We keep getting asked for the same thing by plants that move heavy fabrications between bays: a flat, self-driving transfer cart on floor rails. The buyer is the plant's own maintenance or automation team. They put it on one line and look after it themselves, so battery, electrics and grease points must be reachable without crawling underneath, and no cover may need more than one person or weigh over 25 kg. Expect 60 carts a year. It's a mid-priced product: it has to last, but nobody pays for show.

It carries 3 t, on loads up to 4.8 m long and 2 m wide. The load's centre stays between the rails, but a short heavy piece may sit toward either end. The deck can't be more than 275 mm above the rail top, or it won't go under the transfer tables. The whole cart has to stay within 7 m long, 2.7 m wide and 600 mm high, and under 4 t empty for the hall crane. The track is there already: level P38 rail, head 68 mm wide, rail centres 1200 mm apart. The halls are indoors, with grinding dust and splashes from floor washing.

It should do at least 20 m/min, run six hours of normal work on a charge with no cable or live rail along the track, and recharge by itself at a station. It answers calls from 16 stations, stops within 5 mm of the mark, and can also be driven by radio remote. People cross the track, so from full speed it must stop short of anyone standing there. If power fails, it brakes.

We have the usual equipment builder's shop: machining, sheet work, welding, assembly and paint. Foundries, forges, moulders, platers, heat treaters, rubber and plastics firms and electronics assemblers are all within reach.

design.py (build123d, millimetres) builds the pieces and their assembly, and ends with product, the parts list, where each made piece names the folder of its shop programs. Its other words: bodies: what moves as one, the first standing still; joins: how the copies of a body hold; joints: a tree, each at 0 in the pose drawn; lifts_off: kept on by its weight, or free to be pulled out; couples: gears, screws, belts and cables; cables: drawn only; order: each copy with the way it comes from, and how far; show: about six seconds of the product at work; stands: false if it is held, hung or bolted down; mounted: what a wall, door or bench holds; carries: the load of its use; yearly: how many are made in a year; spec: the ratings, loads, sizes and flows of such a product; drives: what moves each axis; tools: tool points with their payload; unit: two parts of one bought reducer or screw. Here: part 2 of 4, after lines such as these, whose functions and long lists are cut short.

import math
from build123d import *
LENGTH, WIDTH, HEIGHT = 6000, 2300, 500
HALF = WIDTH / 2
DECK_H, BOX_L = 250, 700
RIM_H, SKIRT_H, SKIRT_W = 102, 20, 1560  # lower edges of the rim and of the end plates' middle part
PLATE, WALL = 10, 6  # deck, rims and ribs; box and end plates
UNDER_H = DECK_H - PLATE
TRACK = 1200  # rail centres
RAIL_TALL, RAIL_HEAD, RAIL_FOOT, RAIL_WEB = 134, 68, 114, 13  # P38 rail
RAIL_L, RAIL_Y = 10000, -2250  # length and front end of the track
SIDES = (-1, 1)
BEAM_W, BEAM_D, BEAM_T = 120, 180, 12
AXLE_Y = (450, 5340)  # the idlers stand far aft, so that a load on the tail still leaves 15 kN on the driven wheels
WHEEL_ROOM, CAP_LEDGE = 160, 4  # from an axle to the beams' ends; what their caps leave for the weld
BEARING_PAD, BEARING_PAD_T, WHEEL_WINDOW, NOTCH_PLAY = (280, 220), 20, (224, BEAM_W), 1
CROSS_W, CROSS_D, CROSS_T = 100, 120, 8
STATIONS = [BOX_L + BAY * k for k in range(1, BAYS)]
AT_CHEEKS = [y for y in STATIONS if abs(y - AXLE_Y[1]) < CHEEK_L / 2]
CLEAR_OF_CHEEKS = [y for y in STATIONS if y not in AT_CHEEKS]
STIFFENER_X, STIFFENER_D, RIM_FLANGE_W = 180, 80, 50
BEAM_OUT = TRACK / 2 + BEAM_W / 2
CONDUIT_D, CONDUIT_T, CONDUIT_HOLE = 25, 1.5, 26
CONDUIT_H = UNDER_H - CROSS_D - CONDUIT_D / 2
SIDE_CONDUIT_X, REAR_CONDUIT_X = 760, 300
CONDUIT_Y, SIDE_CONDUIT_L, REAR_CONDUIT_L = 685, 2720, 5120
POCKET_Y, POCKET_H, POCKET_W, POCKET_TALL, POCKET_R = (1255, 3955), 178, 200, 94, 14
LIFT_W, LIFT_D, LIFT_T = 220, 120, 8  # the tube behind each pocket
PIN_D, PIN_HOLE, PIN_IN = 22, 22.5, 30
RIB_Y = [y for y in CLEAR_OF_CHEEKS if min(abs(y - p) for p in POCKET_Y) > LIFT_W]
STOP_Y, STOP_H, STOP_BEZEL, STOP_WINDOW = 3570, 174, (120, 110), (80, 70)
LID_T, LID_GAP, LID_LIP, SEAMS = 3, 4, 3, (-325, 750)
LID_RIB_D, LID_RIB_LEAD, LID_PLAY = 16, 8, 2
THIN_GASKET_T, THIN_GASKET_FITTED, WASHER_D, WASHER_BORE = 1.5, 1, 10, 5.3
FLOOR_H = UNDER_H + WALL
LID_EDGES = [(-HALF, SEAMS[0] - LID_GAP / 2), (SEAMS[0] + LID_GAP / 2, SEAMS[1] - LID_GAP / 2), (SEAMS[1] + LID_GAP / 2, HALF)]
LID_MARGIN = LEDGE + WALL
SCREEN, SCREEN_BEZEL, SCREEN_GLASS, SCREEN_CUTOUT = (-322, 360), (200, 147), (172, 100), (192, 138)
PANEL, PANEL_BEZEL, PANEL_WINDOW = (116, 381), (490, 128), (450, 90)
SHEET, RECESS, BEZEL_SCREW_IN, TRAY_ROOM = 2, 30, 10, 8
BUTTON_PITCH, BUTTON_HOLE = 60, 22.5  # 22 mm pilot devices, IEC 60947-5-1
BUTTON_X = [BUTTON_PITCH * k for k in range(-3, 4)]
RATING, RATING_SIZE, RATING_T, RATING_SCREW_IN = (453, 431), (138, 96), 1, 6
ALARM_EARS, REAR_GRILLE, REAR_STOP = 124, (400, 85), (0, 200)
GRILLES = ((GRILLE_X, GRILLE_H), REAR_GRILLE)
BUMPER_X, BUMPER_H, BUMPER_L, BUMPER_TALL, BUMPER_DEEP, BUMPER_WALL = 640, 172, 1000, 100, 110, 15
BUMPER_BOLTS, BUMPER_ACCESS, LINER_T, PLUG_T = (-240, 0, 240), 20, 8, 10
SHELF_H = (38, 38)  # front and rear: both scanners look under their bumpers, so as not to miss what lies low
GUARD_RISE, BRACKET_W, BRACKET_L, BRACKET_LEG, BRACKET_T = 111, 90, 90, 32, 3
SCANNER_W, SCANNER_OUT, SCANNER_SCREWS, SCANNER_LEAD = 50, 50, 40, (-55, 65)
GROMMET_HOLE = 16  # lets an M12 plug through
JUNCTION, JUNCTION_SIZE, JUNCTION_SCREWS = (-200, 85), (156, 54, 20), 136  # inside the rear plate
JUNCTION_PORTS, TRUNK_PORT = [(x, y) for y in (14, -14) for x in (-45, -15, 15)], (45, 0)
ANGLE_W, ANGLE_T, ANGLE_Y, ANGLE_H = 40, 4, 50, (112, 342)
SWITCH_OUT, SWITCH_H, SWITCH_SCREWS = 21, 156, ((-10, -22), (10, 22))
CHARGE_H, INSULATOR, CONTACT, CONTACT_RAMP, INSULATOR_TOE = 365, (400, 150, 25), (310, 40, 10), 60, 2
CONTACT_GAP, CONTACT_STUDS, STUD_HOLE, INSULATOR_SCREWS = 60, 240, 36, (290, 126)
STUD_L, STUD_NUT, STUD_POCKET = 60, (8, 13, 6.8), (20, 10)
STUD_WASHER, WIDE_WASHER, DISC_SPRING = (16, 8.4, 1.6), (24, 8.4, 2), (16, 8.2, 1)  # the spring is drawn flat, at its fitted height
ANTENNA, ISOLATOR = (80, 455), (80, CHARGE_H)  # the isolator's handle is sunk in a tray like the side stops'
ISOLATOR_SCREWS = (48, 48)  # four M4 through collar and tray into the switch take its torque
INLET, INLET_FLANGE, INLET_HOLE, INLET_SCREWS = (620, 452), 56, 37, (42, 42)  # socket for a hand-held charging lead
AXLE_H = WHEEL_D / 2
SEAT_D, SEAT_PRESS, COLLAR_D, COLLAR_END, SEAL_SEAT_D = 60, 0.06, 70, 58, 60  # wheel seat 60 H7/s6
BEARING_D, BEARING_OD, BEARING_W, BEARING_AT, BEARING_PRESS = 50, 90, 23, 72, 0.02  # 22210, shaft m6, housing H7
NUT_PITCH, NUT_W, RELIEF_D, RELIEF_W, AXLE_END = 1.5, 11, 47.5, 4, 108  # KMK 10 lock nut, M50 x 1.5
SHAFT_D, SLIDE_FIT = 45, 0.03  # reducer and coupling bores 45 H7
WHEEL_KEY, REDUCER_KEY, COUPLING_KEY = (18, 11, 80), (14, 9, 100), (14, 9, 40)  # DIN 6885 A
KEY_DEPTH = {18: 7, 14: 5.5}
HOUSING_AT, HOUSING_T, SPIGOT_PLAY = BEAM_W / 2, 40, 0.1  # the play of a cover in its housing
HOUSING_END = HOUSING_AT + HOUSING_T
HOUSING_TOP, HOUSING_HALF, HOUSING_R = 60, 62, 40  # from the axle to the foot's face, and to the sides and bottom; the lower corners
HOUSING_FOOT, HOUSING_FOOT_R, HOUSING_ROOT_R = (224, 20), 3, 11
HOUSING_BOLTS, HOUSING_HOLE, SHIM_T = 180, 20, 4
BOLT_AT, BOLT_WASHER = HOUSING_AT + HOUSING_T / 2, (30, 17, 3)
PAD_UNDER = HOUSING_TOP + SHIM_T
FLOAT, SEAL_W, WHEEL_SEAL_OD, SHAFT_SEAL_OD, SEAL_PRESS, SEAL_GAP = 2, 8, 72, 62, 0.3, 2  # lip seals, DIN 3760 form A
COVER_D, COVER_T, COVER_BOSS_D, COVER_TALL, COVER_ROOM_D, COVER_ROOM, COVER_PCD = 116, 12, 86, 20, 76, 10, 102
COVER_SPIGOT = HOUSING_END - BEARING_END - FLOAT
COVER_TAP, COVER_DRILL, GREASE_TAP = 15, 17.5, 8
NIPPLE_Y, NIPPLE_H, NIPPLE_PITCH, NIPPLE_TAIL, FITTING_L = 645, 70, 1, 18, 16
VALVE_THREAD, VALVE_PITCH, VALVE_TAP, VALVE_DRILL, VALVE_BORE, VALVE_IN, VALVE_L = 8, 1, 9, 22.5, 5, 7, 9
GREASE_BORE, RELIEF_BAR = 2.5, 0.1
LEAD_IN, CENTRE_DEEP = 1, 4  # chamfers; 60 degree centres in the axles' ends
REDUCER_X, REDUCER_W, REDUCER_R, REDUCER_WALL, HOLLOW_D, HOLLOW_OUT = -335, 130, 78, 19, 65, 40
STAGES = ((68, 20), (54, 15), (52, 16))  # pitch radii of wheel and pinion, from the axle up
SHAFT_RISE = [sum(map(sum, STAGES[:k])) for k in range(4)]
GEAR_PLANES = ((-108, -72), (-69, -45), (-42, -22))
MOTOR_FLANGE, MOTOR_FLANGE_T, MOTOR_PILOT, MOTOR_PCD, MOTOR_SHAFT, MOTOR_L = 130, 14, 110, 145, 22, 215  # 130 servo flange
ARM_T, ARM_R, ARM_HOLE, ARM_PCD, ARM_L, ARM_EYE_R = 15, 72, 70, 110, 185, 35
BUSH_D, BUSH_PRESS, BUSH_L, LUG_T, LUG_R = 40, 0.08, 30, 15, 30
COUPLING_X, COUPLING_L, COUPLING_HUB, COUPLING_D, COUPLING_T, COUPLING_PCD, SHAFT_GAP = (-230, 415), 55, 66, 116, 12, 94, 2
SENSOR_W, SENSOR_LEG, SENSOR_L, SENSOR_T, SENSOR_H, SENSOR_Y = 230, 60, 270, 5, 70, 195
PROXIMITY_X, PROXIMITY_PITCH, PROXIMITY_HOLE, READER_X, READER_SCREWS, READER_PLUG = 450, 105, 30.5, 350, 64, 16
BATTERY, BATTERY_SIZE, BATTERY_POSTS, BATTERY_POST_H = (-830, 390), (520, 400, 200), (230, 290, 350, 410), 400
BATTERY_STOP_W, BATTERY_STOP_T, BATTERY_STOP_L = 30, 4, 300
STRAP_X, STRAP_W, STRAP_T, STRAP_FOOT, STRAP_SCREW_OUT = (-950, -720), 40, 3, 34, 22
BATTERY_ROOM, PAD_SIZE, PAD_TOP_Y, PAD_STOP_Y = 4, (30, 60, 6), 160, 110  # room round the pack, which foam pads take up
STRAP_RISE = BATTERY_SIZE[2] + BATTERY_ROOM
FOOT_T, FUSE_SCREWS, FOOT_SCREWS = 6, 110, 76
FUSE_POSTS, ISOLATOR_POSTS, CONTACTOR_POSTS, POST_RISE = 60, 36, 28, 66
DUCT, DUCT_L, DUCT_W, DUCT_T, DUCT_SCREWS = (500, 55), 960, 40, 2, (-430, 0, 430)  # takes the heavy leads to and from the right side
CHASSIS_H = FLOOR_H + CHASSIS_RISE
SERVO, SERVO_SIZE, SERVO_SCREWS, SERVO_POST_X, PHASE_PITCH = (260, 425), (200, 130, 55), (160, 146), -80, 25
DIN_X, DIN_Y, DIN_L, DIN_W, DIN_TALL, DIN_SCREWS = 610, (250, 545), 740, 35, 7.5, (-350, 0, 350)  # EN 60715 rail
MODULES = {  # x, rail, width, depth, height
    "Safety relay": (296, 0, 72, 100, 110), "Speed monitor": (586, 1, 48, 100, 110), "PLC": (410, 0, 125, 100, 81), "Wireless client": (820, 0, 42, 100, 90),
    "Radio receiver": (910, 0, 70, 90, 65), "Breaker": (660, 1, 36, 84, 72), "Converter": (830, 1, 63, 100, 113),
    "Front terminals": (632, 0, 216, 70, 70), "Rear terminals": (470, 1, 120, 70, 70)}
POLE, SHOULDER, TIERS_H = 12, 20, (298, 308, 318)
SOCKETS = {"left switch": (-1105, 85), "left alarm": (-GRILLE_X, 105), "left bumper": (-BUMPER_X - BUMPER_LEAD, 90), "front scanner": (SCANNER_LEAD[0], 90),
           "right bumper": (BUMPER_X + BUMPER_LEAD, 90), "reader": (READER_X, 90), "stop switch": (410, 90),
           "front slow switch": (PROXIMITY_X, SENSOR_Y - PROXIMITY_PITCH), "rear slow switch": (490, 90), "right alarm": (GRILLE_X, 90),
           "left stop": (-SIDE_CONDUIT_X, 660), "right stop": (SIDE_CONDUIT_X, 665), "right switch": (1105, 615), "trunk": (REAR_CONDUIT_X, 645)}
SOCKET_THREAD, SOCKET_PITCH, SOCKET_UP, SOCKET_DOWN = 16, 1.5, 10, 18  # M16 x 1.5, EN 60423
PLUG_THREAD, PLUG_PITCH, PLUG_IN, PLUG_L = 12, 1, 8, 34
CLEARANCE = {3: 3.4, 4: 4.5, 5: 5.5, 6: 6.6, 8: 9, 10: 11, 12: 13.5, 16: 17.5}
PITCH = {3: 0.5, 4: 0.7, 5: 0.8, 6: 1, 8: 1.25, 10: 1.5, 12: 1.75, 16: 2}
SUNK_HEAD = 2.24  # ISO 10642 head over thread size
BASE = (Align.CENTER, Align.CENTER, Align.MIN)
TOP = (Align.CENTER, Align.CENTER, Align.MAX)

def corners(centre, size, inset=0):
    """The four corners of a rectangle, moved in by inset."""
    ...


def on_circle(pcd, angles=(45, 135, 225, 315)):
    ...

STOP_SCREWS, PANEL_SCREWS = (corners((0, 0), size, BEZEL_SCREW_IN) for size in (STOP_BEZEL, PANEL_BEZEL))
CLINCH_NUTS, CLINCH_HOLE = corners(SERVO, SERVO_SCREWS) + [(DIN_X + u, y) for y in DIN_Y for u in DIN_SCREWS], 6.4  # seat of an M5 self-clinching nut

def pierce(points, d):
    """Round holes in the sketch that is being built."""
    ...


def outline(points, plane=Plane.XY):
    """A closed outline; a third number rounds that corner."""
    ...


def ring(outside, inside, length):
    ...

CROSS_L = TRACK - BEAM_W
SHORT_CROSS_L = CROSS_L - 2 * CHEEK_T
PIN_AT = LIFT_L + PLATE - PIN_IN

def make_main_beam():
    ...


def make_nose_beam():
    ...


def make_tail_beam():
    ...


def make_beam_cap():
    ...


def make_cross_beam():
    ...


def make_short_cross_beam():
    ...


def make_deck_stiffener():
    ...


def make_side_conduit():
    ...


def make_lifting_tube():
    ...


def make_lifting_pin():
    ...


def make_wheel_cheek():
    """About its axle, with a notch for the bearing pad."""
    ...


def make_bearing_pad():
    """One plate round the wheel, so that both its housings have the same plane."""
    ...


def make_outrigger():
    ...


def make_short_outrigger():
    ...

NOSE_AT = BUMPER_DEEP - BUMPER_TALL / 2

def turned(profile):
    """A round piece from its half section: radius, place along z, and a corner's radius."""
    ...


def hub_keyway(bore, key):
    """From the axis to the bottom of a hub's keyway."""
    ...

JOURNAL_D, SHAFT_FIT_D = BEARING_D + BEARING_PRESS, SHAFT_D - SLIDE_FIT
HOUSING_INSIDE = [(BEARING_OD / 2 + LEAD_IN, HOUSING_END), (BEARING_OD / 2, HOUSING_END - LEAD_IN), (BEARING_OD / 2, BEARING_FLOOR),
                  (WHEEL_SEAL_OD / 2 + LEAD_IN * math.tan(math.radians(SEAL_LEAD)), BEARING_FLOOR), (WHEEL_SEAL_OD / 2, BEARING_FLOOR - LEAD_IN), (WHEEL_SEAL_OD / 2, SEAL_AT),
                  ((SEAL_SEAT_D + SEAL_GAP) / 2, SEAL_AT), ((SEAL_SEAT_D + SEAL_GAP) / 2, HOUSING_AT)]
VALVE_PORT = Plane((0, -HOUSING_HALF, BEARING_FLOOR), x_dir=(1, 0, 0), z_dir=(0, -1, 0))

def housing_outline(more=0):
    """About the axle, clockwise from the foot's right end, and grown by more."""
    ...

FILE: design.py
def make_bearing_housing():
    """A pillow block that hangs by its foot. The wheelset stands on the flat bottoms while it is lifted in."""
    passage = (VALVE_THREAD - VALVE_PITCH) / 2
    with BuildPart() as housing:
        extrude(outline(housing_outline(), Plane.XY.offset(HOUSING_AT)), HOUSING_T, dir=(0, 0, 1))
        revolve(outline([(0, HOUSING_END), *HOUSING_INSIDE, (0, HOUSING_AT)], Plane.XZ), Axis.Z, mode=Mode.SUBTRACT)
        with Locations(*[Plane((s * HOUSING_BOLTS / 2, HOUSING_TOP, BOLT_AT), z_dir=(0, 1, 0)) for s in SIDES]):
            Hole(HOUSING_HOLE / 2)
        with Locations(*[(*p, HOUSING_END) for p in on_circle(COVER_PCD)]):
            CounterBoreHole((6 - PITCH[6]) / 2, 6 / 2, COVER_TAP, COVER_DRILL)
        with Locations(VALVE_PORT):  # the grease's way out runs on as a groove in the bearing's shoulder, under the locating ring
            Cylinder(VALVE_THREAD / 2, VALVE_TAP, align=TOP, mode=Mode.SUBTRACT)
            Cylinder(passage, VALVE_DRILL, align=TOP, mode=Mode.SUBTRACT)
            with Locations((0, 0, -VALVE_DRILL)):
                Cone(0, passage, 0.6 * passage, align=TOP, mode=Mode.SUBTRACT)
    return housing.part


def make_housing_shim():
    with BuildPart() as shim:  # a pack of 0 to 8 from leaves of 0.3 to 4, which slide in past the slackened bolts; drawn as its middle size
        with BuildSketch():
            RectangleRounded(HOUSING_FOOT[0] - 2 * HOUSING_FOOT_R, HOUSING_T, 2)
            with Locations(*[(s * HOUSING_BOLTS / 2, HOUSING_T / 2) for s in SIDES]):
                SlotCenterToCenter(HOUSING_T, HOUSING_HOLE, rotation=90, mode=Mode.SUBTRACT)
        extrude(amount=SHIM_T)
    return shim.part


COVER_SPIGOT_D = BEARING_OD - SPIGOT_PLAY
COVER_BACK = [(COVER_SPIGOT_D / 2 - LEAD_IN / 2, -COVER_SPIGOT), (COVER_SPIGOT_D / 2, LEAD_IN / 2 - COVER_SPIGOT), (COVER_SPIGOT_D / 2, 0), (COVER_D / 2, 0)]
COVER_FRONT = [(COVER_D / 2, COVER_T - LEAD_IN), (COVER_D / 2 - LEAD_IN, COVER_T), (COVER_BOSS_D / 2, COVER_T), (COVER_BOSS_D / 2, COVER_TALL - 2), (COVER_BOSS_D / 2 - 2, COVER_TALL)]
COVER_MOUTH = [(COVER_ROOM_D / 2 + 3, -COVER_SPIGOT), (COVER_ROOM_D / 2, 0), (COVER_ROOM_D / 2, COVER_ROOM)]
SEAL_COVER_BORE = [(SHAFT_SEAL_OD / 2 + LEAD_IN / 2, COVER_ROOM), (SHAFT_SEAL_OD / 2, COVER_ROOM + LEAD_IN), (SHAFT_SEAL_OD / 2, COVER_ROOM + SEAL_W),
                   ((SHAFT_D + SEAL_GAP) / 2, COVER_ROOM + SEAL_W), ((SHAFT_D + SEAL_GAP) / 2, COVER_TALL)]
GREASE_PORT = Plane((0, COVER_D / 2, COVER_T / 2), x_dir=(1, 0, 0), z_dir=(0, 1, 0))


def cover(middle):
    with BuildPart() as piece:
        revolve(outline(COVER_BACK + COVER_FRONT + list(reversed(COVER_MOUTH + middle)), Plane.XZ), Axis.Z)
        with Locations(*on_circle(COVER_PCD)):
            Hole(CLEARANCE[6] / 2)
        with Locations(GREASE_PORT):
            CounterBoreHole((6 - PITCH[6]) / 2, 6 / 2, GREASE_TAP, (COVER_D - COVER_ROOM_D) / 2 + 1)
    return piece.part


def make_blind_cover():
    return cover([(0, COVER_ROOM), (0, COVER_TALL)])


def make_seal_cover():
    return cover(SEAL_COVER_BORE)


def arm_outline():
    """Two eyes joined by their common tangents."""
    sine = (ARM_R - ARM_EYE_R) / ARM_L
    big, small = [(x + r * sine, r * math.sqrt(1 - sine ** 2)) for x, r in ((0, ARM_R), (ARM_L, ARM_EYE_R))]
    with BuildSketch() as sketch:
        with BuildLine():
            ThreePointArc(big, (-ARM_R, 0), (big[0], -big[1]))
            Line((big[0], -big[1]), (small[0], -small[1]))
            ThreePointArc((small[0], -small[1]), (ARM_L + ARM_EYE_R, 0), small)
            Line(small, big)
        make_face()
        pierce([(0, 0)], ARM_HOLE)
    return sketch.sketch


def make_torque_arm():
    with BuildPart() as arm:
        extrude(arm_outline(), ARM_T, dir=(0, 0, 1))
        with Locations(*on_circle(ARM_PCD)):
            Hole(CLEARANCE[10] / 2)
        with Locations((ARM_L, 0, ARM_T)):
            CounterSinkHole(BUSH_D / 2, BUSH_D / 2 + LEAD_IN, counter_sink_angle=90)
    return arm.part


def make_rail():
    half = [(RAIL_FOOT / 2, 0), (RAIL_FOOT / 2, 9, 3), (RAIL_WEB / 2, 22, 14), (RAIL_WEB / 2, 97, 10), (RAIL_HEAD / 2, 106, 3), (RAIL_HEAD / 2, RAIL_TALL, 13)]
    with BuildPart() as rail:
        extrude(outline(half + [(-p[0], *p[1:]) for p in reversed(half)]), RAIL_L, dir=(0, 0, 1))
    return rail.part


RACE_R = 40  # the outer ring's spherical raceway


def make_bearing_inner():
    with BuildPart() as inner:
        Sphere(RACE_R - 0.03)
        Cylinder(RACE_R, BEARING_W - 3, mode=Mode.INTERSECT)
        add(Pos(0, 0, -1) * ring(2 * RACE_R, 62, 2), mode=Mode.SUBTRACT)
        with PolarLocations(35, 12):
            Hole(5 / 2)
        Cylinder(30, BEARING_W)
        Hole(BEARING_D / 2)
    return inner.part


def make_bearing_outer():
    with BuildPart() as outer:
        Cylinder(BEARING_OD / 2, BEARING_W)
        Sphere(RACE_R, mode=Mode.SUBTRACT)
    return outer.part


def make_lock_nut():
    with BuildPart() as nut:
        add(turned([(BEARING_D / 2, 0), (30, 0), (35, 3), (35, NUT_W), (BEARING_D / 2, NUT_W)]))
        with PolarLocations(35, 4):
            Box(5, 6, NUT_W, align=BASE, mode=Mode.SUBTRACT)
    return nut.part


def lip_seal(shaft, outside):
    r, big = shaft / 2, (outside + SEAL_PRESS) / 2
    return turned([(r + 1, 0), (big, 0), (big, SEAL_W), (big - 2, SEAL_W), (big - 2, 2), (r + 3, 2), (r + 2, SEAL_W - 1), (r + 1, SEAL_W - 1), (r, SEAL_W - 2.5), (r + 1, 3)])


def make_wheel_seal():
    return lip_seal(SEAL_SEAT_D, WHEEL_SEAL_OD)


def make_shaft_seal():
    return lip_seal(SHAFT_D, SHAFT_SEAL_OD)


def make_grease_fitting():
    with BuildPart() as fitting:
        add(turned([(0, -5.5), (3, -5.5), (3, 0), (4, 0), (4, FITTING_L - 1), (3, FITTING_L), (0, FITTING_L)]))
        extrude(hexagon(9), 5)
        Hole(GREASE_BORE / 2)
    return fitting.part


def make_grease_nipple():
    with BuildPart() as nipple:
        add(turned([(0, -NIPPLE_TAIL), (3.2, -NIPPLE_TAIL), (3.2, -8), (4, -8), (4, 0), (3, 4), (2.2, 6), (2.2, 7.5), (3.2, 9), (2, 11.5), (0, 11.5)]))
        extrude(hexagon(10), 4)
    return nipple.part


def make_relief_valve():
    r = VALVE_THREAD / 2
    with BuildPart() as valve:  # its sprung cap isn't drawn
        add(turned([(0, -VALVE_IN), (r - 0.5, -VALVE_IN), (r, 0.5 - VALVE_IN), (r, VALVE_L), (0, VALVE_L)]))
        extrude(hexagon(10), 5)
        Hole(VALVE_BORE / 2)
    return valve.part


def key(size):
    with BuildPart() as piece:
        with BuildSketch(Plane.YZ):
            SlotOverall(size[2], size[0], rotation=90)
        extrude(amount=size[1])
    return piece.part


def make_wheel_key():
    return key(WHEEL_KEY)


def make_reducer_key():
    return key(REDUCER_KEY)


def make_coupling_key():
    return key(COUPLING_KEY)


def keyed_bore(length, set_screw_z, outside):
    """Cuts a 45 bore, its keyway toward +y, and a set screw's hole opposite."""
    Cylinder(SHAFT_D / 2, length, mode=Mode.SUBTRACT)
    Box(COUPLING_KEY[0], hub_keyway(SHAFT_D, COUPLING_KEY), length, align=(Align.CENTER, Align.MIN, Align.CENTER), mode=Mode.SUBTRACT)
    with Locations(Plane.XZ * Pos(0, set_screw_z)):
        Cylinder(8 / 2, outside, align=BASE, mode=Mode.SUBTRACT)


COUPLING_SET, HOLLOW_SET = 42, 30  # where the set screws stand


def make_coupling_half():
    with BuildPart() as half:  # the halves on the axles have a crowned hub in a toothed sleeve, which takes up misalignment; drawn solid
        Cylinder(COUPLING_D / 2, COUPLING_T, align=BASE)
        Cylinder(COUPLING_HUB / 2, COUPLING_L, align=BASE)
        chamfer(half.edges().group_by(Axis.Z)[-1], 2)
        keyed_bore(2 * COUPLING_L, COUPLING_SET, COUPLING_HUB)
        with Locations(*on_circle(COUPLING_PCD)):
            Hole(CLEARANCE[8] / 2)
    return half.part


JOURNALS, JOURNAL_PLAY, PAD = (HOLLOW_D, 25, 20, 20), 0.06, 70


def make_reducer_case():
    top = SHAFT_RISE[-1]
    with BuildPart() as case:
        with BuildSketch():
            add(outline([(REDUCER_R, 0), (PAD, top + PAD, 15), (-PAD, top + PAD, 15), (-REDUCER_R, 0)]))
            Circle(REDUCER_R)
        extrude(amount=-REDUCER_W)
        with BuildSketch(Plane.XY.offset(-REDUCER_WALL)):
            for rise, radius in zip(SHAFT_RISE, [wheel + 3 for wheel, _ in STAGES] + [35]):
                with Locations((0, rise)):
                    Circle(radius)
        extrude(amount=2 * REDUCER_WALL - REDUCER_W, mode=Mode.SUBTRACT)
        Cylinder((HOLLOW_D + JOURNAL_PLAY) / 2, REDUCER_W, align=TOP, mode=Mode.SUBTRACT)
        for rise, d in zip(SHAFT_RISE[1:], JOURNALS[1:]):
            with Locations((0, rise, -REDUCER_W / 2)):
                Cylinder((d + JOURNAL_PLAY) / 2, REDUCER_W - 15.8, mode=Mode.SUBTRACT)
        with Locations((0, top)):
            CounterBoreHole(STAGES[2][1] - 0.17, MOTOR_PILOT / 2 + 0.02, 4, REDUCER_WALL)
            with Locations(*on_circle(MOTOR_PCD)):
                Hole(8 / 2, 16)
        with Locations(*on_circle(ARM_PCD)):
            Hole(10 / 2, 17)
        with Locations(Plane((0, top + PAD, -REDUCER_W / 2), z_dir=(0, 1, 0))):  # oil filler with breather
            Cylinder(10, 8, align=BASE)
            Cylinder(6, 18, align=BASE)
    return case.part


def gear(radius, stage):
    """A wheel or pinion of that stage."""
    start, end = GEAR_PLANES[stage]
    with Locations((0, 0, start)):
        Cylinder(radius, end - start, align=BASE)


def make_reducer_output():
    with BuildPart() as shaft:
        with Locations((0, 0, HOLLOW_OUT)):
            Cylinder(HOLLOW_D / 2, HOLLOW_OUT + REDUCER_W + 2, align=TOP)
        gear(STAGES[0][0], 0)
        keyed_bore(3 * REDUCER_W, HOLLOW_SET, HOLLOW_D)
    return shaft.part


def layshaft(k):
    with BuildPart() as shaft:
        with Locations((0, 0, -REDUCER_W / 2)):
            Cylinder(JOURNALS[k] / 2, REDUCER_W - 16)
        gear(STAGES[k - 1][1] - 0.2, k - 1)
        gear(STAGES[k][0], k)
    return shaft.part


def make_reducer_slow_shaft():
    return layshaft(1)


def make_reducer_fast_shaft():
    return layshaft(2)


MOTOR_STUB, MOTOR_KEY = 50, (6, 13.5)  # length of the motor's shaft; its key's width and reach


def make_reducer_input():
    with BuildPart() as pinion:
        add(turned([(0, 8 - REDUCER_W), (JOURNALS[3] / 2, 8 - REDUCER_W), (JOURNALS[3] / 2, -56), (STAGES[2][1] - 0.2, -56), (STAGES[2][1] - 0.2, -4),
                    (MOTOR_SHAFT / 2, -4), (MOTOR_SHAFT / 2, -MOTOR_STUB - 1), (0, -MOTOR_STUB - 1)]))
        Box(MOTOR_KEY[0], MOTOR_KEY[1] + 0.3, MOTOR_STUB + 1, align=(Align.CENTER, Align.MIN, Align.MAX), mode=Mode.SUBTRACT)
    return pinion.part


def make_torque_bush():
    with BuildPart() as bush:
        Cylinder((BUSH_D + BUSH_PRESS) / 2, BUSH_L - 6)
        Cylinder(13, BUSH_L)
        Hole(16.2 / 2)
    return bush.part


MOTOR_D, STATOR_OD, STATOR_ID, MOTOR_BEARING, MOTOR_BEARING_AT = 116, 104, 66, (52, 25, 15), (4, 196)  # 6205
PHASE_OUT = (140, 80)  # where the phase leads leave the terminal box: along the motor, above its axis
BRAKE_AT, BRAKE_L, ENCODER_L = MOTOR_L + 14, 32, 34
ENCODER_AT = BRAKE_AT + BRAKE_L
BRAKE_GAP, BRAKE_COIL, BRAKE_SPRING, BRAKE_SPRINGS = 0.2, (90, 60, 24), (7, 20), on_circle(48, range(0, 360, 60))


def make_motor_housing():
    with BuildPart() as housing:
        with BuildSketch():
            RectangleRounded(MOTOR_FLANGE, MOTOR_FLANGE, 12)
            pierce(on_circle(MOTOR_PCD), CLEARANCE[8])
        extrude(amount=MOTOR_FLANGE_T)
        Cylinder(MOTOR_PILOT / 2, 3.5, align=TOP)
        Cylinder(MOTOR_D / 2, MOTOR_L, align=BASE)
        with Locations(*[Rot(0, 0, quarter + a) * Pos(MOTOR_D / 2, 0, 30) for quarter in (0, 180, 270) for a in (-24, -12, 0, 12, 24)]):
            Box(16, 3, MOTOR_L - 45, align=BASE)
        with Locations((0, PHASE_OUT[1] - 10, PHASE_OUT[0] - 10)):
            Box(84, 52, 80, align=TOP)
        with Locations(*[(k * PHASE_PITCH, PHASE_OUT[1], PHASE_OUT[0]) for k in (-1, 0, 1)]):
            Cylinder(9, 10, align=TOP)
        with Locations((0, 0, MOTOR_L / 2)):
            Cylinder(STATOR_OD / 2, MOTOR_L - 44, mode=Mode.SUBTRACT)
            Cylinder(MOTOR_BEARING[0] / 2, MOTOR_L - 8, mode=Mode.SUBTRACT)
        Hole(MOTOR_BEARING[1] / 2 + 0.5)
    return housing.part


def make_motor_stator():
    inside, outside = STATOR_ID / 2, STATOR_OD / 2
    return turned([(inside + 2, 30, 5), (outside - 3, 30, 5), (outside - 3, 50), (outside, 50), (outside, 165), (outside - 3, 165), (outside - 3, 185, 5),
                   (inside + 2, 185, 5), (inside + 2, 165), (inside, 165), (inside, 50), (inside + 2, 50)])


def make_motor_bearing():
    return ring(MOTOR_BEARING[0], MOTOR_BEARING[1] + JOURNAL_PLAY, MOTOR_BEARING[2])


def make_motor_rotor():
    r, (front, rear) = MOTOR_BEARING[1] / 2, (MOTOR_BEARING_AT[0] + MOTOR_BEARING[2] + 0.1, MOTOR_BEARING_AT[1] - 0.1)
    with BuildPart() as rotor:
        add(turned([(0, -MOTOR_STUB), (MOTOR_SHAFT / 2 - 1, -MOTOR_STUB), (MOTOR_SHAFT / 2, 1 - MOTOR_STUB), (MOTOR_SHAFT / 2, -4), (r, -4), (r, front), (r + 3, front),
                    (r + 3, 50), (STATOR_ID / 2 - 0.6, 50), (STATOR_ID / 2 - 0.6, 165), (r + 3, 165), (r + 3, rear), (r, rear), (r, MOTOR_L), (10, MOTOR_L),
                    (10, ENCODER_AT - 2), (4, ENCODER_AT - 2), (4, ENCODER_AT + 22), (0, ENCODER_AT + 22)]))
        with Locations((0, 0, -10)):
            Box(*MOTOR_KEY, MOTOR_STUB - 14, align=(Align.CENTER, Align.MIN, Align.MAX))
    return rotor.part


def spline(play):
    """The teeth on which the brake's disc slides."""
    with BuildSketch() as sketch:
        Circle(15 + play)
        with PolarLocations(15, 16):
            Rectangle(4 + 2 * play, 3 + 2 * play)
    return sketch.sketch


def make_brake_hub():
    with BuildPart() as hub:
        extrude(spline(0), 12)
        Hole(20 / 2)
    return hub.part


def make_brake_disc():
    with BuildPart() as disc:  # drawn released
        Cylinder(46, 7, align=BASE)
        extrude(spline(0.02), 7, mode=Mode.SUBTRACT)
    return disc.part


def make_brake_coil():
    return ring(*BRAKE_COIL)


def make_brake_spring():
    return ring(BRAKE_SPRING[0], BRAKE_SPRING[0] - 3, BRAKE_SPRING[1])


def make_brake_armature():
    with BuildPart() as plate:
        add(ring(MOTOR_D, 40, 6.6))
        with PolarLocations(52, 3, 30):
            Hole(4.1)
    return plate.part


def make_brake_magnet():
    """Coil body with its spring pockets, three distance sleeves, and the hand release.

    The release has no catch. To push a dead cart, a helper on the deck holds it; let go, the springs set the brake again.
    """
    with BuildPart() as magnet:
        add(ring(MOTOR_D, 30, BRAKE_L))
        add(ring(*BRAKE_COIL), mode=Mode.SUBTRACT)
        with Locations(*BRAKE_SPRINGS):
            Cylinder(BRAKE_SPRING[0] / 2 + 0.2, BRAKE_SPRING[1], align=BASE, mode=Mode.SUBTRACT)
        with PolarLocations(52, 3, 30):
            Cylinder(4, BRAKE_AT - MOTOR_L, align=TOP)
            Cylinder(4.5, BRAKE_L + 5, align=BASE)
        with Locations(Plane((0, MOTOR_D / 2 - 2, BRAKE_L / 2), z_dir=(0, 1, 0))):
            Cylinder(5, 12, align=BASE)
        with Locations(Plane((MOTOR_D / 2 - 2, 0, BRAKE_L / 2), z_dir=(1, 0, 0))):
            Cylinder(4, 60, align=BASE)
            with Locations((0, 0, 62)):
                Sphere(10)
    return magnet.part


def make_encoder():
    with BuildPart() as encoder:
        add(turned([(5, 0), (29, 0), (29, ENCODER_L, 3), (0, ENCODER_L), (0, ENCODER_L - 3), (26, ENCODER_L - 3), (26, 5), (5, 5)]))
        with Locations((0, 0, ENCODER_L)):
            Cylinder(7, 10, align=BASE)
    return encoder.part


def make_encoder_disc():
    return turned([(4, 8), (8, 8), (8, 16), (23, 16), (23, 17.5), (8, 17.5), (8, 20), (4, 20)])


# ================================================================ bought: controls, sensors and supply
def make_screen():
    with BuildPart() as screen:  # the gasket behind its bezel is drawn in one with it
        with BuildSketch():
            RectangleRounded(*SCREEN_BEZEL, 4)
        extrude(amount=7)
        chamfer(screen.edges().group_by(Axis.Z)[-1], 1.5)
        with Locations((0, 0, 7)):
            Box(*SCREEN_GLASS, 2, align=TOP, mode=Mode.SUBTRACT)
        with BuildSketch():
            RectangleRounded(SCREEN_CUTOUT[0] - 1, SCREEN_CUTOUT[1] - 1, 3)
        extrude(amount=-SCREEN_DEEP)
        with Locations(*[(x, y, -CLAMP_AT) for x, y in CLAMPS]):
            Box(8, 8, 4, mode=Mode.SUBTRACT)
        with Locations((0, 0, -SCREEN_DEEP)):
            Cylinder(7, 10, align=TOP)
    return screen.part


SCREEN_DEEP, CLAMP_AT, CLAMP_SCREW_OUT = 34, 22, 6
CLAMPS = corners((0, 0), (140, SCREEN_CUTOUT[1] - 1))


def make_screen_glass():
    with BuildPart() as glass:
        Box(*SCREEN_GLASS, 1, align=BASE)
    return glass.part


def make_screen_clamp():
    with BuildPart() as clamp:
        Box(12, 11, 10, align=(Align.CENTER, Align.MIN, Align.CENTER))
        Box(8, 4, 4, align=(Align.CENTER, Align.MAX, Align.CENTER))
        with Locations((0, CLAMP_SCREW_OUT)):
            Hole(4 / 2)
    return clamp.part


BARREL_D, BARREL_THREAD, BARREL_L = 22, 14, 46


def pilot_device(head):
    """A 22 mm panel device with that head: threaded barrel, contact body, terminals."""
    r = BARREL_D / 2  # the sealing ring under the head and the clip-on contact blocks are drawn in one with it
    return turned([(0, -BARREL_L), (5, -BARREL_L), (5, 6 - BARREL_L), (r - 1, 6 - BARREL_L), (r - 1, -BARREL_THREAD), (r, -BARREL_THREAD), (r, 0), *head, (0, head[-1][1])])


def make_lamp():
    return pilot_device([(14, 0), (14, 4), (11, 5), (11, 11, 4), (3, 11)])


def make_selector():
    with BuildPart() as selector:
        add(pilot_device([(15, 0), (15, 9), (13, 11), (12, 11), (12, 14)]))
        with BuildSketch(Plane.XY.offset(14)):
            SlotOverall(27, 7, rotation=130)
        extrude(amount=13)
    return selector.part


def make_stop_button():
    return pilot_device([(15, 0), (15, 10), (10, 12), (10, 20), (20, 22), (20, 30, 3), (8, 33)])


def make_reset_button():
    return pilot_device([(16, 0), (16, 11, 2), (12, 11), (12, 16, 2), (6, 16)])


def make_antenna():
    return pilot_device([(25, 0), (25, 18, 8), (8, 18)])


def make_scanner():
    with BuildPart() as base:
        with BuildSketch():
            RectangleRounded(SCANNER_W, SCANNER_W, 4)
        extrude(amount=36)
        with Locations(*[(s * SCANNER_SCREWS / 2, 0) for s in SIDES]):
            Cylinder(4 / 2, 8, align=BASE, mode=Mode.SUBTRACT)
        with Locations(Plane((-SCANNER_W / 2, 0, 14), z_dir=(-1, 0, 0))):  # its lead's keyed plug, drawn in one with it
            Cylinder(5, 6, align=BASE)
        with Locations(Plane((-5, -SCANNER_W / 2, 7), z_dir=(0, -1, 0))):  # the lens of its status lamp
            Cylinder(2.5, 1, align=BASE)
    return base.part


def make_scanner_window():
    return turned([(0, 0), (23, 0), (21, 39, 3), (0, 39)])


SWITCH_DEEP, LEVER_AT = 26, (-18, -43, 13)


def make_limit_switch():
    with BuildPart() as switch:
        with BuildSketch():
            RectangleRounded(36, 60, 4)
            with Locations((0, -43)):
                RectangleRounded(30, 28, 3)
        extrude(amount=SWITCH_DEEP)
        with Locations((0, 0, SWITCH_DEEP)):
            Box(28, 34, 3, align=BASE)
        with Locations(Plane((0, 30, SWITCH_DEEP / 2), z_dir=(0, 1, 0))):
            Cylinder(8, 12, align=BASE)
        with Locations(*SWITCH_SCREWS):
            Hole(CLEARANCE[4] / 2)
    return switch.part


def make_switch_lever():
    """Adjustable roller lever, about its shaft."""
    with BuildPart() as lever:
        with Locations((0, 0, -3)):
            Cylinder(4, 8, align=BASE)
        with Locations((0, 0, 5)):
            Cylinder(8, 9, align=BASE)
        with BuildSketch(Plane.XY.offset(11)):
            with Locations((0, 12)):
                SlotOverall(84, 12, rotation=90)
            with Locations((0, 30)):
                SlotOverall(36, 5, rotation=90, mode=Mode.SUBTRACT)
        extrude(amount=2)
        with Locations((0, -23, 13)):
            Cylinder(9, 8, align=BASE)
    return lever.part


ALARM_DEEP = 60


def make_alarm():
    with BuildPart() as alarm:
        with BuildSketch():
            SlotCenterToCenter(ALARM_EARS, 20)
            pierce([(s * ALARM_EARS / 2, 0) for s in SIDES], CLEARANCE[5])
        extrude(amount=FOOT_T)
        add(turned([(0, 0), (52, 0), (52, 12), (46, 14), (42, ALARM_DEEP - 8, 8), (7, ALARM_DEEP - 8), (7, ALARM_DEEP), (0, ALARM_DEEP)]))
        Cone(46, 16, 24, align=BASE, mode=Mode.SUBTRACT)
    return alarm.part


PROXIMITY_L, PROXIMITY_TIP = 84, SENSOR_H - SKIRT_H  # level with the skirt: flags 10 above the rail pass under both


def make_proximity_switch():
    return turned([(0, 0), (14, 0), (15, 1), (15, 66), (6, 70), (6, PROXIMITY_L), (0, PROXIMITY_L)])


READER_TALL, READER_PLUG_L = 40, 20


def make_tag_reader():
    with BuildPart() as reader:
        with BuildSketch():
            RectangleRounded(80, 80, 8)
        extrude(amount=READER_TALL)
        Cylinder(READER_PLUG / 2, READER_PLUG_L, align=TOP)
        with Locations(*[(0, s * READER_SCREWS / 2, READER_TALL) for s in SIDES]):
            CounterBoreHole(CLEARANCE[5] / 2, 5.5, READER_TALL - FOOT_T, READER_TALL)
    return reader.part


def make_bumper_liner():
    r = BUMPER_TALL / 2 - BUMPER_WALL
    with BuildPart() as liner:  # its two switching strips run above and below the access holes
        with BuildSketch(Plane.YZ.offset(PLUG_T - BUMPER_L / 2)):
            with Locations((0, NOSE_AT)):
                Circle(r)
                Circle(r - LINER_T, mode=Mode.SUBTRACT)
                Rectangle(2 * r, r, align=(Align.CENTER, Align.MAX), mode=Mode.SUBTRACT)
        extrude(amount=BUMPER_L - PLUG_T)
        with Locations(*[(x, 0) for x in BUMPER_BOLTS]):
            Hole(BUMPER_ACCESS / 2, 2 * BUMPER_DEEP)
    return liner.part


def make_grommet():
    r = GROMMET_HOLE / 2
    return turned([(2.6, -2.5), (r - 0.5, -2.5), (r + 0.7, 0), (r, 0), (r, WALL), (r + 2, WALL), (r + 2, WALL + 1.5), (2.6, WALL + 1.5)])

def make_conduit_bush():
    r = CONDUIT_D / 2 - CONDUIT_T
    return turned([(r - 1.2, -12), (r - 0.4, -12), (r + 0.4, -8), (r, -8), (r + 0.4, -4), (r, -4), (r, 0), (CONDUIT_D / 2, 0), (CONDUIT_D / 2, 3, 1), (r - 1.2, 3, 1)])


def make_eye_bolt():
    with BuildPart() as bolt:
        add(turned([(0, -17), (5, -17), (5, 0), (12.5, 0), (12.5, 3), (6, 8), (0, 8)]))
        with Locations((0, 0, 23)):
            Torus(17.5, 4.5, rotation=(90, 0, 0))
    return bolt.part


POST_D, POST_L = 14, 12


def make_battery():
    with BuildPart() as pack:
        Box(*BATTERY_SIZE, align=BASE)
        fillet(pack.edges().group_by(Axis.Z)[-1], 5)
        with Locations(*[Plane.YZ.offset(BATTERY_SIZE[0] / 2) * Pos(y - BATTERY[1], BATTERY_POST_H - FLOOR_H) for y in BATTERY_POSTS]):
            Cylinder(POST_D, POST_L, align=BASE)
        with Locations(*[(s * (BATTERY_SIZE[0] / 2 - 50), 0, BATTERY_SIZE[2]) for s in SIDES]):  # handles
            Box(16, 130, 26, align=BASE)
            Box(16, 106, 18, align=BASE, mode=Mode.SUBTRACT)
    return pack.part


def foot_and_posts(screws, posts, angle=90):
    """A power part's foot with two screw holes, and its two terminal posts."""
    with BuildPart() as piece:
        with BuildSketch():
            SlotCenterToCenter(screws, 22, rotation=angle)
            pierce(on_circle(screws, (angle, angle + 180)), CLEARANCE[5])
        extrude(amount=FOOT_T)
        with Locations(*[(s * posts / 2, 0) for s in SIDES]):
            Cylinder(POST_D / 2, POST_RISE, align=BASE)
    return piece.part


def make_fuse():
    with BuildPart() as holder:
        add(foot_and_posts(FUSE_SCREWS, FUSE_POSTS, 0))
        Box(88, 38, POST_RISE - POST_L, align=BASE)
    return holder.part


ISOLATOR_BODY, ISOLATOR_NECK, ISOLATOR_TAP, SPINDLE, SPINDLE_PLAY = (64, 60, 44), 3, 10, (8, 8, 15), 0.1
LOCK_COLLAR, LOCK_AT, LOCK_EYE, LOCK_HOLE, LOCK_T, LOCK_GAP = (74, 60), 24, 18, 9, 4, 0.5  # the eyes take a padlock's shackle of 5 to 8
HANDLE_TOP, HANDLE_HUB, HANDLE_GRIP, HANDLE_SCREW_AT = 33, 22, (10, 30, 26), 24
SPINDLE_END = ISOLATOR_NECK + SPINDLE[2]


def make_isolator():
    """Stands behind its tray. Its neck centres it, and four screws keep it from turning."""
    with BuildPart() as isolator:
        with Locations((0, 0, -SHEET)):
            Box(*ISOLATOR_BODY, align=TOP)
            Cylinder(BARREL_D / 2, SHEET + ISOLATOR_NECK, align=BASE)
            with Locations(*corners((0, 0), ISOLATOR_SCREWS)):
                Cylinder(4 / 2, ISOLATOR_TAP, align=TOP, mode=Mode.SUBTRACT)
        with Locations((0, 0, ISOLATOR_NECK)):
            Box(*SPINDLE, align=BASE)
        with Locations((0, 0, SPINDLE_END)):
            Cylinder(4 / 2, ISOLATOR_TAP, align=TOP, mode=Mode.SUBTRACT)
        with Locations(*[(s * ISOLATOR_POSTS / 2, 0, -SHEET - ISOLATOR_BODY[2]) for s in SIDES]):
            Cylinder(POST_D / 2, POST_L, align=TOP)
    return isolator.part


def make_locking_collar():
    """Its fixed eye stands at the tray's mouth, with room under it for the shackle's bow."""
    eye_top, edge = HANDLE_TOP - LOCK_T - LOCK_GAP, -LOCK_COLLAR[0] / 2
    with BuildPart() as collar:  # drawn in one with its gasket
        with BuildSketch():
            RectangleRounded(*LOCK_COLLAR, 4)
            pierce([(0, 0)], BUTTON_HOLE)
            pierce(corners((0, 0), ISOLATOR_SCREWS), CLEARANCE[4])
        extrude(amount=ISOLATOR_NECK)
        with Locations((edge, 0)):
            Box(LOCK_T, LOCK_EYE, eye_top, align=(Align.MIN, Align.CENTER, Align.MIN))
        with BuildSketch(Plane.XY.offset(eye_top)):
            with Locations((-LOCK_AT, 0)):
                Circle(LOCK_EYE / 2)
                Rectangle(-edge - LOCK_AT, LOCK_EYE, align=(Align.MAX, Align.CENTER))
            pierce([(-LOCK_AT, 0)], LOCK_HOLE)
        extrude(amount=-LOCK_T)
    return collar.part


def make_isolator_handle():
    """Drawn on. A quarter turn to the left is off: only there its eye lies over the collar's, and a padlock through both holds it."""
    width, length, tall = HANDLE_GRIP
    with BuildPart() as handle:
        with Locations((0, 0, HANDLE_TOP)):
            Cylinder(HANDLE_HUB / 2, HANDLE_TOP - ISOLATOR_NECK - LOCK_GAP, align=TOP)
        with BuildSketch(Plane.XY.offset(HANDLE_TOP)):
            with Locations((0, -length / 2)):
                SlotOverall(length, width, rotation=90)
        extrude(amount=-tall)
        with BuildSketch(Plane.XY.offset(HANDLE_TOP)):
            with Locations((0, LOCK_AT / 2)):
                SlotCenterToCenter(LOCK_AT, LOCK_EYE, rotation=90)
            pierce([(0, LOCK_AT)], LOCK_HOLE)
        extrude(amount=-LOCK_T)
        Box(SPINDLE[0] + SPINDLE_PLAY, SPINDLE[1] + SPINDLE_PLAY, SPINDLE_END, align=BASE, mode=Mode.SUBTRACT)
        with Locations((0, 0, HANDLE_TOP)):
            CounterBoreHole(CLEARANCE[4] / 2, 8.5 / 2, HANDLE_TOP - HANDLE_SCREW_AT)
    return handle.part


INLET_T, INLET_DEEP, INLET_POSTS = 4, 40, ((-9, 6), (9, 6))


def make_charging_socket():
    with BuildPart() as inlet:  # drawn with its sealing ring, and its flap shut
        with BuildSketch():
            RectangleRounded(INLET_FLANGE, INLET_FLANGE, 6)
            pierce(corners((0, 0), INLET_SCREWS), CLEARANCE[4])
        extrude(amount=INLET_T)
        add(turned([(0, -INLET_DEEP), (18, -INLET_DEEP), (18, 0), (20, 0), (20, 10), (22, 10), (22, 15, 2), (0, 15)]))
        with Locations((0, 23, INLET_T)):
            Box(20, 8, 11, align=BASE)
        with Locations(*[(*p, -INLET_DEEP) for p in INLET_POSTS]):
            Cylinder(5, 6, align=TOP)
    return inlet.part


def make_cable_duct():
    w, t = DUCT_W / 2, DUCT_T
    half = [(w, 0), (w, DUCT_W - t), (w - 3.5, DUCT_W - t), (w - 3.5, DUCT_W - 2 * t), (w - t, DUCT_W - 2 * t), (w - t, t)]
    with BuildPart() as duct:
        extrude(outline(half + [(-u, v) for u, v in reversed(half)], Plane.YZ), DUCT_L / 2, both=True)
        with Locations(*[(x, 0) for x in DUCT_SCREWS]):
            Hole(CLEARANCE[5] / 2)
    return duct.part


def make_duct_cover():
    w, t = DUCT_W / 2, DUCT_T
    half = [(w, t), (w, 0), (w - 3.5, 0), (w - 3.5, -t), (w - 3, -t), (w - 3.8, -5), (w - 5, -5), (w - 5, 0)]
    with BuildPart() as lid_strip:
        extrude(outline(half[::-1] + [(-u, v) for u, v in half], Plane.YZ), DUCT_L / 2, both=True)
    return lid_strip.part


def make_socket():
    """Pins and key aren't drawn"""
    r, bore = SOCKET_THREAD / 2, PLUG_THREAD / 2
    with BuildPart() as socket:
        add(turned([(0, PLUG_IN - SOCKET_DOWN), (bore, PLUG_IN - SOCKET_DOWN), (bore, -SOCKET_DOWN), (r - 1, -SOCKET_DOWN), (r - 1, -8), (r, -8), (r, 0), (6, 4), (6, SOCKET_UP), (0, SOCKET_UP)]))
        extrude(hexagon(19), 4)
    return socket.part


def make_plug():
    r = PLUG_THREAD / 2
    return turned([(0, -PLUG_IN), (r - 0.5, -PLUG_IN), (r, 0.5 - PLUG_IN), (r, 0), (7.5, 0), (7.5, 11), (6.5, 11), (6.5, 22), (4.5, PLUG_L), (0, PLUG_L)])


def make_junction_box():
    with BuildPart() as box:
        with BuildSketch():
            RectangleRounded(*JUNCTION_SIZE[:2], 8)
        extrude(amount=JUNCTION_SIZE[2])
        with Locations(*[(*p, JUNCTION_SIZE[2]) for p in (*JUNCTION_PORTS, TRUNK_PORT)]):
            Cylinder(PLUG_THREAD / 2, PLUG_IN, align=TOP, mode=Mode.SUBTRACT)
        with Locations(*[(s * JUNCTION_SCREWS / 2, 0, JUNCTION_SIZE[2]) for s in SIDES]):
            CounterBoreHole(CLEARANCE[5] / 2, 5.5, JUNCTION_SIZE[2] - FOOT_T, JUNCTION_SIZE[2])
    return box.part


def make_contactor():
    with BuildPart() as contactor:
        add(foot_and_posts(FOOT_SCREWS, CONTACTOR_POSTS))
        Cylinder(28, POST_RISE - POST_L, align=BASE)
        with Locations((0, 18)):  # coil plug
            Box(14, 8, POST_RISE - 4, align=BASE)
    return contactor.part


SERVO_PLUG_X, SERVO_PLUGS = 70, (-30, 30)


def make_servo_drive():
    with BuildPart() as drive:
        with BuildSketch():
            RectangleRounded(SERVO_SIZE[0], SERVO_SCREWS[1] + 16, 5)
            pierce(corners((0, 0), SERVO_SCREWS), CLEARANCE[5])
        extrude(amount=FOOT_T)
        Box(*SERVO_SIZE, align=BASE)
        with Locations(*[(SERVO_POST_X, k * PHASE_PITCH) for k in range(-2, 3)]):
            Cylinder(POST_D / 2, POST_RISE, align=BASE)
        with Locations(*[(SERVO_PLUG_X, y) for y in SERVO_PLUGS]):
            Box(18, 40, POST_RISE, align=BASE)
        with Locations((0, 0, SERVO_SIZE[2])):
            with GridLocations(10, 0, 9, 1):
                Box(3, SERVO_SIZE[1], 12, align=BASE)
    return drive.part


def make_din_rail():
    half = [(13.5, 0), (13.5, DIN_TALL - 1), (DIN_W / 2, DIN_TALL - 1), (DIN_W / 2, DIN_TALL), (12.5, DIN_TALL), (12.5, 1)]
    with BuildPart() as rail:
        extrude(outline(half + [(-u, v) for u, v in reversed(half)], Plane.YZ), DIN_L / 2, both=True)
        with Locations(*[(x, 0) for x in DIN_SCREWS]):
            Hole(CLEARANCE[5] / 2)
    return rail.part


def module(name):
    """A unit that clips on the rail, with a row of terminals on each shoulder."""
    _, _, width, depth, tall = MODULES[name]
    w = DIN_W / 2
    half = [(w, 0), (w, -1), (w - 0.6, -1), (w + 0.4, -4), (w + 1.6, -4), (w + 1.6, 0), (depth / 2, 0),
            (depth / 2, tall - SHOULDER), (depth / 2 - SHOULDER, tall - SHOULDER), (depth / 2 - SHOULDER, tall)]
    with BuildPart() as unit:
        extrude(outline(half + [(-u, v) for u, v in reversed(half)], Plane.YZ), width / 2, both=True)
        with Locations((0, 0, tall - SHOULDER)):
            with GridLocations(POLE, depth - SHOULDER, width // POLE, 2):
                Box(7, 7, 3, align=TOP, mode=Mode.SUBTRACT)
    return unit.part


# ================================================================ bought: fasteners
def hexagon(across):
    with BuildSketch() as sketch:
        RegularPolygon(across / 2, 6, major_radius=False)
    return sketch.sketch


def screw(d, length, head, key_size):
    """A hexagon socket screw with that half section of its head."""
    top = head[-1][1]
    with BuildPart() as piece:
        add(turned([(0, -length), (d / 2 - 0.5, -length), (d / 2, 0.5 - length), *head, (0, top)]))
        extrude(Plane.XY.offset(top) * hexagon(key_size), -0.4 * d, mode=Mode.SUBTRACT)
    return piece.part


def cap_screw(d, length):
    head, key_size = {4: (7, 3), 5: (8.5, 4), 6: (10, 5), 8: (13, 6), 10: (16, 8), 12: (18, 10), 16: (24, 14)}[d]
    return screw(d, length, [(d / 2, 0), (head / 2, 0), (head / 2, 0.9 * d), (head / 2 - 0.1 * d, d)], key_size)


def button_screw(d, length):
    return screw(d, length, [(d / 2, 0), (0.95 * d, 0), (0.95 * d, 0.1 * d), (0.8 * d, 0.3 * d), (0.4 * d, 0.55 * d)], 0.6 * d)


def sunk_screw(d, length):
    return screw(d, length, [(d / 2, (1 - SUNK_HEAD) * d / 2), (SUNK_HEAD * d / 2, 0)], 0.6 * d)


def set_screw(d, length):
    return screw(d, length, [(d / 2, 0)], d / 2)


def nut(d, across, tall):
    with BuildPart() as piece:
        extrude(hexagon(across), tall)
        Hole(d / 2)
    return piece.part


def make_clinch_nut():
    return turned([(2.5, -0.9), (CLINCH_HOLE / 2, -0.9), (CLINCH_HOLE / 2, 0), (4.35, 0), (4.35, 2), (2.5, 2)])


def hex_bolt(d, length, across, tall):
    with BuildPart() as piece:
        extrude(hexagon(across), tall)
        add(turned([(0, -length), (d / 2 - 0.5, -length), (d / 2, 0.5 - length), (d / 2, 0), (0, 0)]))
    return piece.part


# ================================================================ places
UP, DOWN, FRONT, REAR, LEFT, RIGHT = (0, 0, 1), (0, 0, -1), (0, -1, 0), (0, 1, 0), (-1, 0, 0), (1, 0, 0)
OUTWARD = {-1: LEFT, 1: RIGHT}


def point(x, y, h):
    return [x, y, RAIL_TALL + h]


def at(x, y, h, out=UP):
    """A place whose z points that way; on an upright face its y points up."""
    across = RIGHT if out[2] else (-out[1], out[0], 0)
    return Plane(point(x, y, h), x_dir=across, z_dir=out).location


def each(places, *inner):
    """Each of the inner places on each of the places."""
    return [p * q for p in places for q in inner]


def spots(points, z=0):
    return [Pos(p[0], p[1], z) for p in points]


OVER = Rot(0, 180, 0)  # turns z round, keeps y
KEY_UP = Rot(0, 0, 90)
HUBS = [at(s * TRACK / 2, y, AXLE_H, OUTWARD[s]) for y in AXLE_Y for s in SIDES]  # front left, front right, rear left, rear right
AXLES = each(HUBS, KEY_UP)
BEARINGS = each(HUBS, Location(), OVER)  # outer, inner of each wheel
BEARING_SIDES = [s * e for _ in AXLE_Y for s in SIDES for e in (1, -1)]  # the way that each faces, away from its wheel
COVERS = [place * Pos(0, 0, HOUSING_END) * Rot(0, 0, -90 * s) for place, s in zip(BEARINGS, BEARING_SIDES)]  # grease ports to the rear
FEET = each(BEARINGS, Pos(0, HOUSING_TOP, BOLT_AT) * Rot(-90, 0, 0))
BOLT_HEADS, BOLT_NUTS = (each(FEET, *[Pos(s * HOUSING_BOLTS / 2, 0, z) * turn for s in SIDES])
                         for z, turn in ((-HOUSING_FOOT[1], OVER), (SHIM_T + BEARING_PAD_T, Location())))
DRIVEN_COVERS = (1, 3)
ENDS = [at(0, 0, 0, FRONT), at(0, LENGTH, 0, REAR)]
BUMPERS = each(ENDS, Pos(-BUMPER_X, BUMPER_H) * Rot(0, 0, 180), Pos(BUMPER_X, BUMPER_H))
SHELVES = [end * Pos(0, h) * Rot(-90, 0, 0) for end, h in zip(ENDS, SHELF_H)]
ALARMS = [end * Pos(s * x, h, -WALL) * OVER for end, (x, h) in zip(ENDS, GRILLES) for s in SIDES]
REAR_STOP_AT, JUNCTION_AT = ENDS[1] * Pos(*REAR_STOP), ENDS[1] * Pos(*JUNCTION, -WALL) * OVER
FLOOR_SOCKETS = [at(*p, FLOOR_H) for p in SOCKETS.values()]
FLOOR_PLUGS = each(FLOOR_SOCKETS, Pos(0, 0, -SOCKET_DOWN) * OVER)
JUNCTION_PLUGS = each([JUNCTION_AT], *spots([*JUNCTION_PORTS, TRUNK_PORT], JUNCTION_SIZE[2]))
SCANNERS = each(SHELVES, Pos(0, -SCANNER_OUT, BRACKET_T))
FACE = ENDS[0]
SCREEN_AT, PANEL_AT, RATING_AT = FACE * Pos(*SCREEN), FACE * Pos(*PANEL, THIN_GASKET_FITTED), FACE * Pos(*RATING)
SCREEN_CLAMPS = [SCREEN_AT * Pos(x, y, -CLAMP_AT) * Rot(0, 0, 0 if y > 0 else 180) for x, y in CLAMPS]
STOPS = [at(s * HALF, STOP_Y, STOP_H, OUTWARD[s]) for s in SIDES]
ISOLATOR_AT, INLET_AT = at(HALF + THIN_GASKET_FITTED, *ISOLATOR, RIGHT), at(HALF, *INLET, RIGHT)
BEZELS, ISOLATOR_SEAT = [*STOPS, ISOLATOR_AT], ISOLATOR_AT * Pos(0, 0, -RECESS)
BUTTONS = [PANEL_AT * Pos(x, 0, -RECESS) for x in BUTTON_X] + each(STOPS, Pos(0, 0, -RECESS))
BOX_CORNERS = [Location(), Pos(0, BOX_L) * Rot(0, 0, 180)]  # front left, and by half a turn rear right
SWITCHES = each(BOX_CORNERS, at(-HALF - SWITCH_OUT, ANGLE_Y, SWITCH_H, FRONT))
CHARGER = at(HALF + THIN_GASKET_FITTED, BOX_L / 2, CHARGE_H, RIGHT)
CONTACTS = [CHARGER * Pos(0, s * CONTACT_GAP / 2, INSULATOR[2]) for s in SIDES]
CONTACT_POSTS = each(CONTACTS, *[Pos(s * CONTACT_STUDS / 2, 0) for s in SIDES])
BEHIND_PLATES, BEHIND_INSULATOR = each(CONTACT_POSTS, OVER), each(CONTACT_POSTS, Pos(0, 0, -INSULATOR[2]) * OVER)
STUD_NUTS = each(BEHIND_PLATES, Pos(0, 0, STUD_WASHER[2])) + [post * Pos(0, 0, WIDE_WASHER[2] + DISC_SPRING[2] + k * STUD_NUT[2]) for k in (0, 1) for post in BEHIND_INSULATOR]
GASKET_WASHERS = [washer for place, screws in ((PANEL_AT, PANEL_SCREWS), (CHARGER, corners((0, 0), INSULATOR_SCREWS)), (ISOLATOR_AT, STOP_SCREWS))
                  for washer in each([place], *spots(screws, -THIN_GASKET_FITTED))]
LID_RIBS = [at(edge + s * (LID_MARGIN + LID_PLAY), BOX_L / 2, HEIGHT - LID_T, OUTWARD[s]) for edges in LID_EDGES for edge, s in zip(edges, (1, -1))]
SWITCH_ANGLES = each(BOX_CORNERS, at(-HALF, ANGLE_Y, ANGLE_H[0]) * Rot(0, 0, 90))
LIFTS = [at(s * BEAM_OUT, y, UNDER_H - LIFT_D / 2, OUTWARD[s]) for y in POCKET_Y for s in SIDES]
REDUCER = at(REDUCER_X, AXLE_Y[0], AXLE_H, RIGHT)
MOTOR = REDUCER * Pos(0, SHAFT_RISE[-1])
BUSH = REDUCER * Pos(ARM_L, 0, ARM_T / 2)
COUPLINGS = [at(x, AXLE_Y[0], AXLE_H, way) for x in COUPLING_X for way in (LEFT, RIGHT)]
CROSS_SHAFT = at(COUPLING_X[0] + SHAFT_GAP, AXLE_Y[0], AXLE_H, RIGHT) * KEY_UP
PROXIMITY_Y = [SENSOR_Y + k * PROXIMITY_PITCH for k in (-1, 0, 1)]
READER = at(READER_X, SENSOR_Y, SENSOR_H, DOWN)
DIN_H = CHASSIS_H + DIN_TALL
SET_SCREW_L = 12
PADS = ([pad for x in STRAP_X for s, inward in ((-1, REAR), (1, FRONT)) for pad in (
    at(x, BATTERY[1] + s * PAD_TOP_Y, FLOOR_H + STRAP_RISE, DOWN), at(x, BATTERY[1] + s * (BATTERY_SIZE[1] / 2 + BATTERY_ROOM), FLOOR_H + PAD_SIZE[1] * 2 / 3, inward))]
    + [at(BATTERY[0] + s * (BATTERY_SIZE[0] / 2 + BATTERY_ROOM), BATTERY[1] + e * PAD_STOP_Y, FLOOR_H + BATTERY_STOP_W / 2, OUTWARD[-s]) * Rot(0, 0, 90) for s in SIDES for e in SIDES])


def ribs(stations):
    return [at(0, y + s * PLATE / 2, 0, FRONT if s > 0 else REAR) for y in stations for s in SIDES]


def key_at(shaft, keyway):
    middle, d, size = keyway
    return shaft * Pos(d / 2 - KEY_DEPTH[size[0]], 0, middle)


def set_screw_at(hub, z):
    return hub * Plane.XZ.location * Pos(0, z, SHAFT_FIT_D / 2 + SET_SCREW_L)


def module_at(name):
    x, rail = MODULES[name][:2]
    return at(x, DIN_Y[rail], DIN_H)


def many(places, piece):
    return [place * piece for place in places]


if __name__ == "__main__":
    assembly = Compound(children=[
        *many([at(s * TRACK / 2, RAIL_Y, -RAIL_TALL, REAR) for s in SIDES], make_rail()),  # Rail
        # welded frame
        *many([at(s * TRACK / 2, AXLE_Y[0] + WHEEL_ROOM, UNDER_H - BEAM_D / 2, REAR) for s in SIDES], make_main_beam()),  # Main beam
        *many([at(s * TRACK / 2, WALL, UNDER_H - BEAM_D / 2, REAR) for s in SIDES], make_nose_beam()),  # Nose beam
        *many([at(s * TRACK / 2, AXLE_Y[1] + WHEEL_ROOM, UNDER_H - BEAM_D / 2, REAR) for s in SIDES], make_tail_beam()),  # Tail beam
        *many(each(HUBS, *[Rot(0, turn, 0) * Pos(0, UNDER_H - BEAM_D / 2 - AXLE_H, WHEEL_ROOM - WALL) for turn in (-90, 90)]), make_beam_cap()),  # Beam cap
        *many(each(BEARINGS, Pos(0, 0, HOUSING_AT)), make_wheel_cheek()),  # Wheel cheek
        *many(each(HUBS, Pos(0, PAD_UNDER) * Rot(-90, 0, 0)), make_bearing_pad()),  # Bearing pad
        *many([at(-CROSS_L / 2, y, UNDER_H - CROSS_D / 2, RIGHT) for y in CLEAR_OF_CHEEKS], make_cross_beam()),  # Cross beam
        *many([at(-SHORT_CROSS_L / 2, y, UNDER_H - CROSS_D / 2, RIGHT) for y in AT_CHEEKS], make_short_cross_beam()),  # Short cross beam
        *many([at(s * STIFFENER_X, y + CROSS_W / 2, UNDER_H - STIFFENER_D / 2, REAR) for y in STATIONS[:-1] for s in SIDES], make_deck_stiffener()),  # Deck stiffener
        *many(ribs(RIB_Y), make_outrigger()),  # Outrigger
        *many(ribs(AT_CHEEKS), make_short_outrigger()),  # Short outrigger
        *many(LIFTS, make_lifting_tube()),  # Lifting tube
        *many(each(LIFTS, Pos(0, LIFT_D / 2, PIN_AT + (PIN_HOLE - PIN_D) / 2) * Rot(90, 0, 0)), make_lifting_pin()),  # Lifting pin
        *many([at(s * SIDE_CONDUIT_X, CONDUIT_Y, CONDUIT_H, REAR) for s in SIDES], make_side_conduit()),  # Side conduit
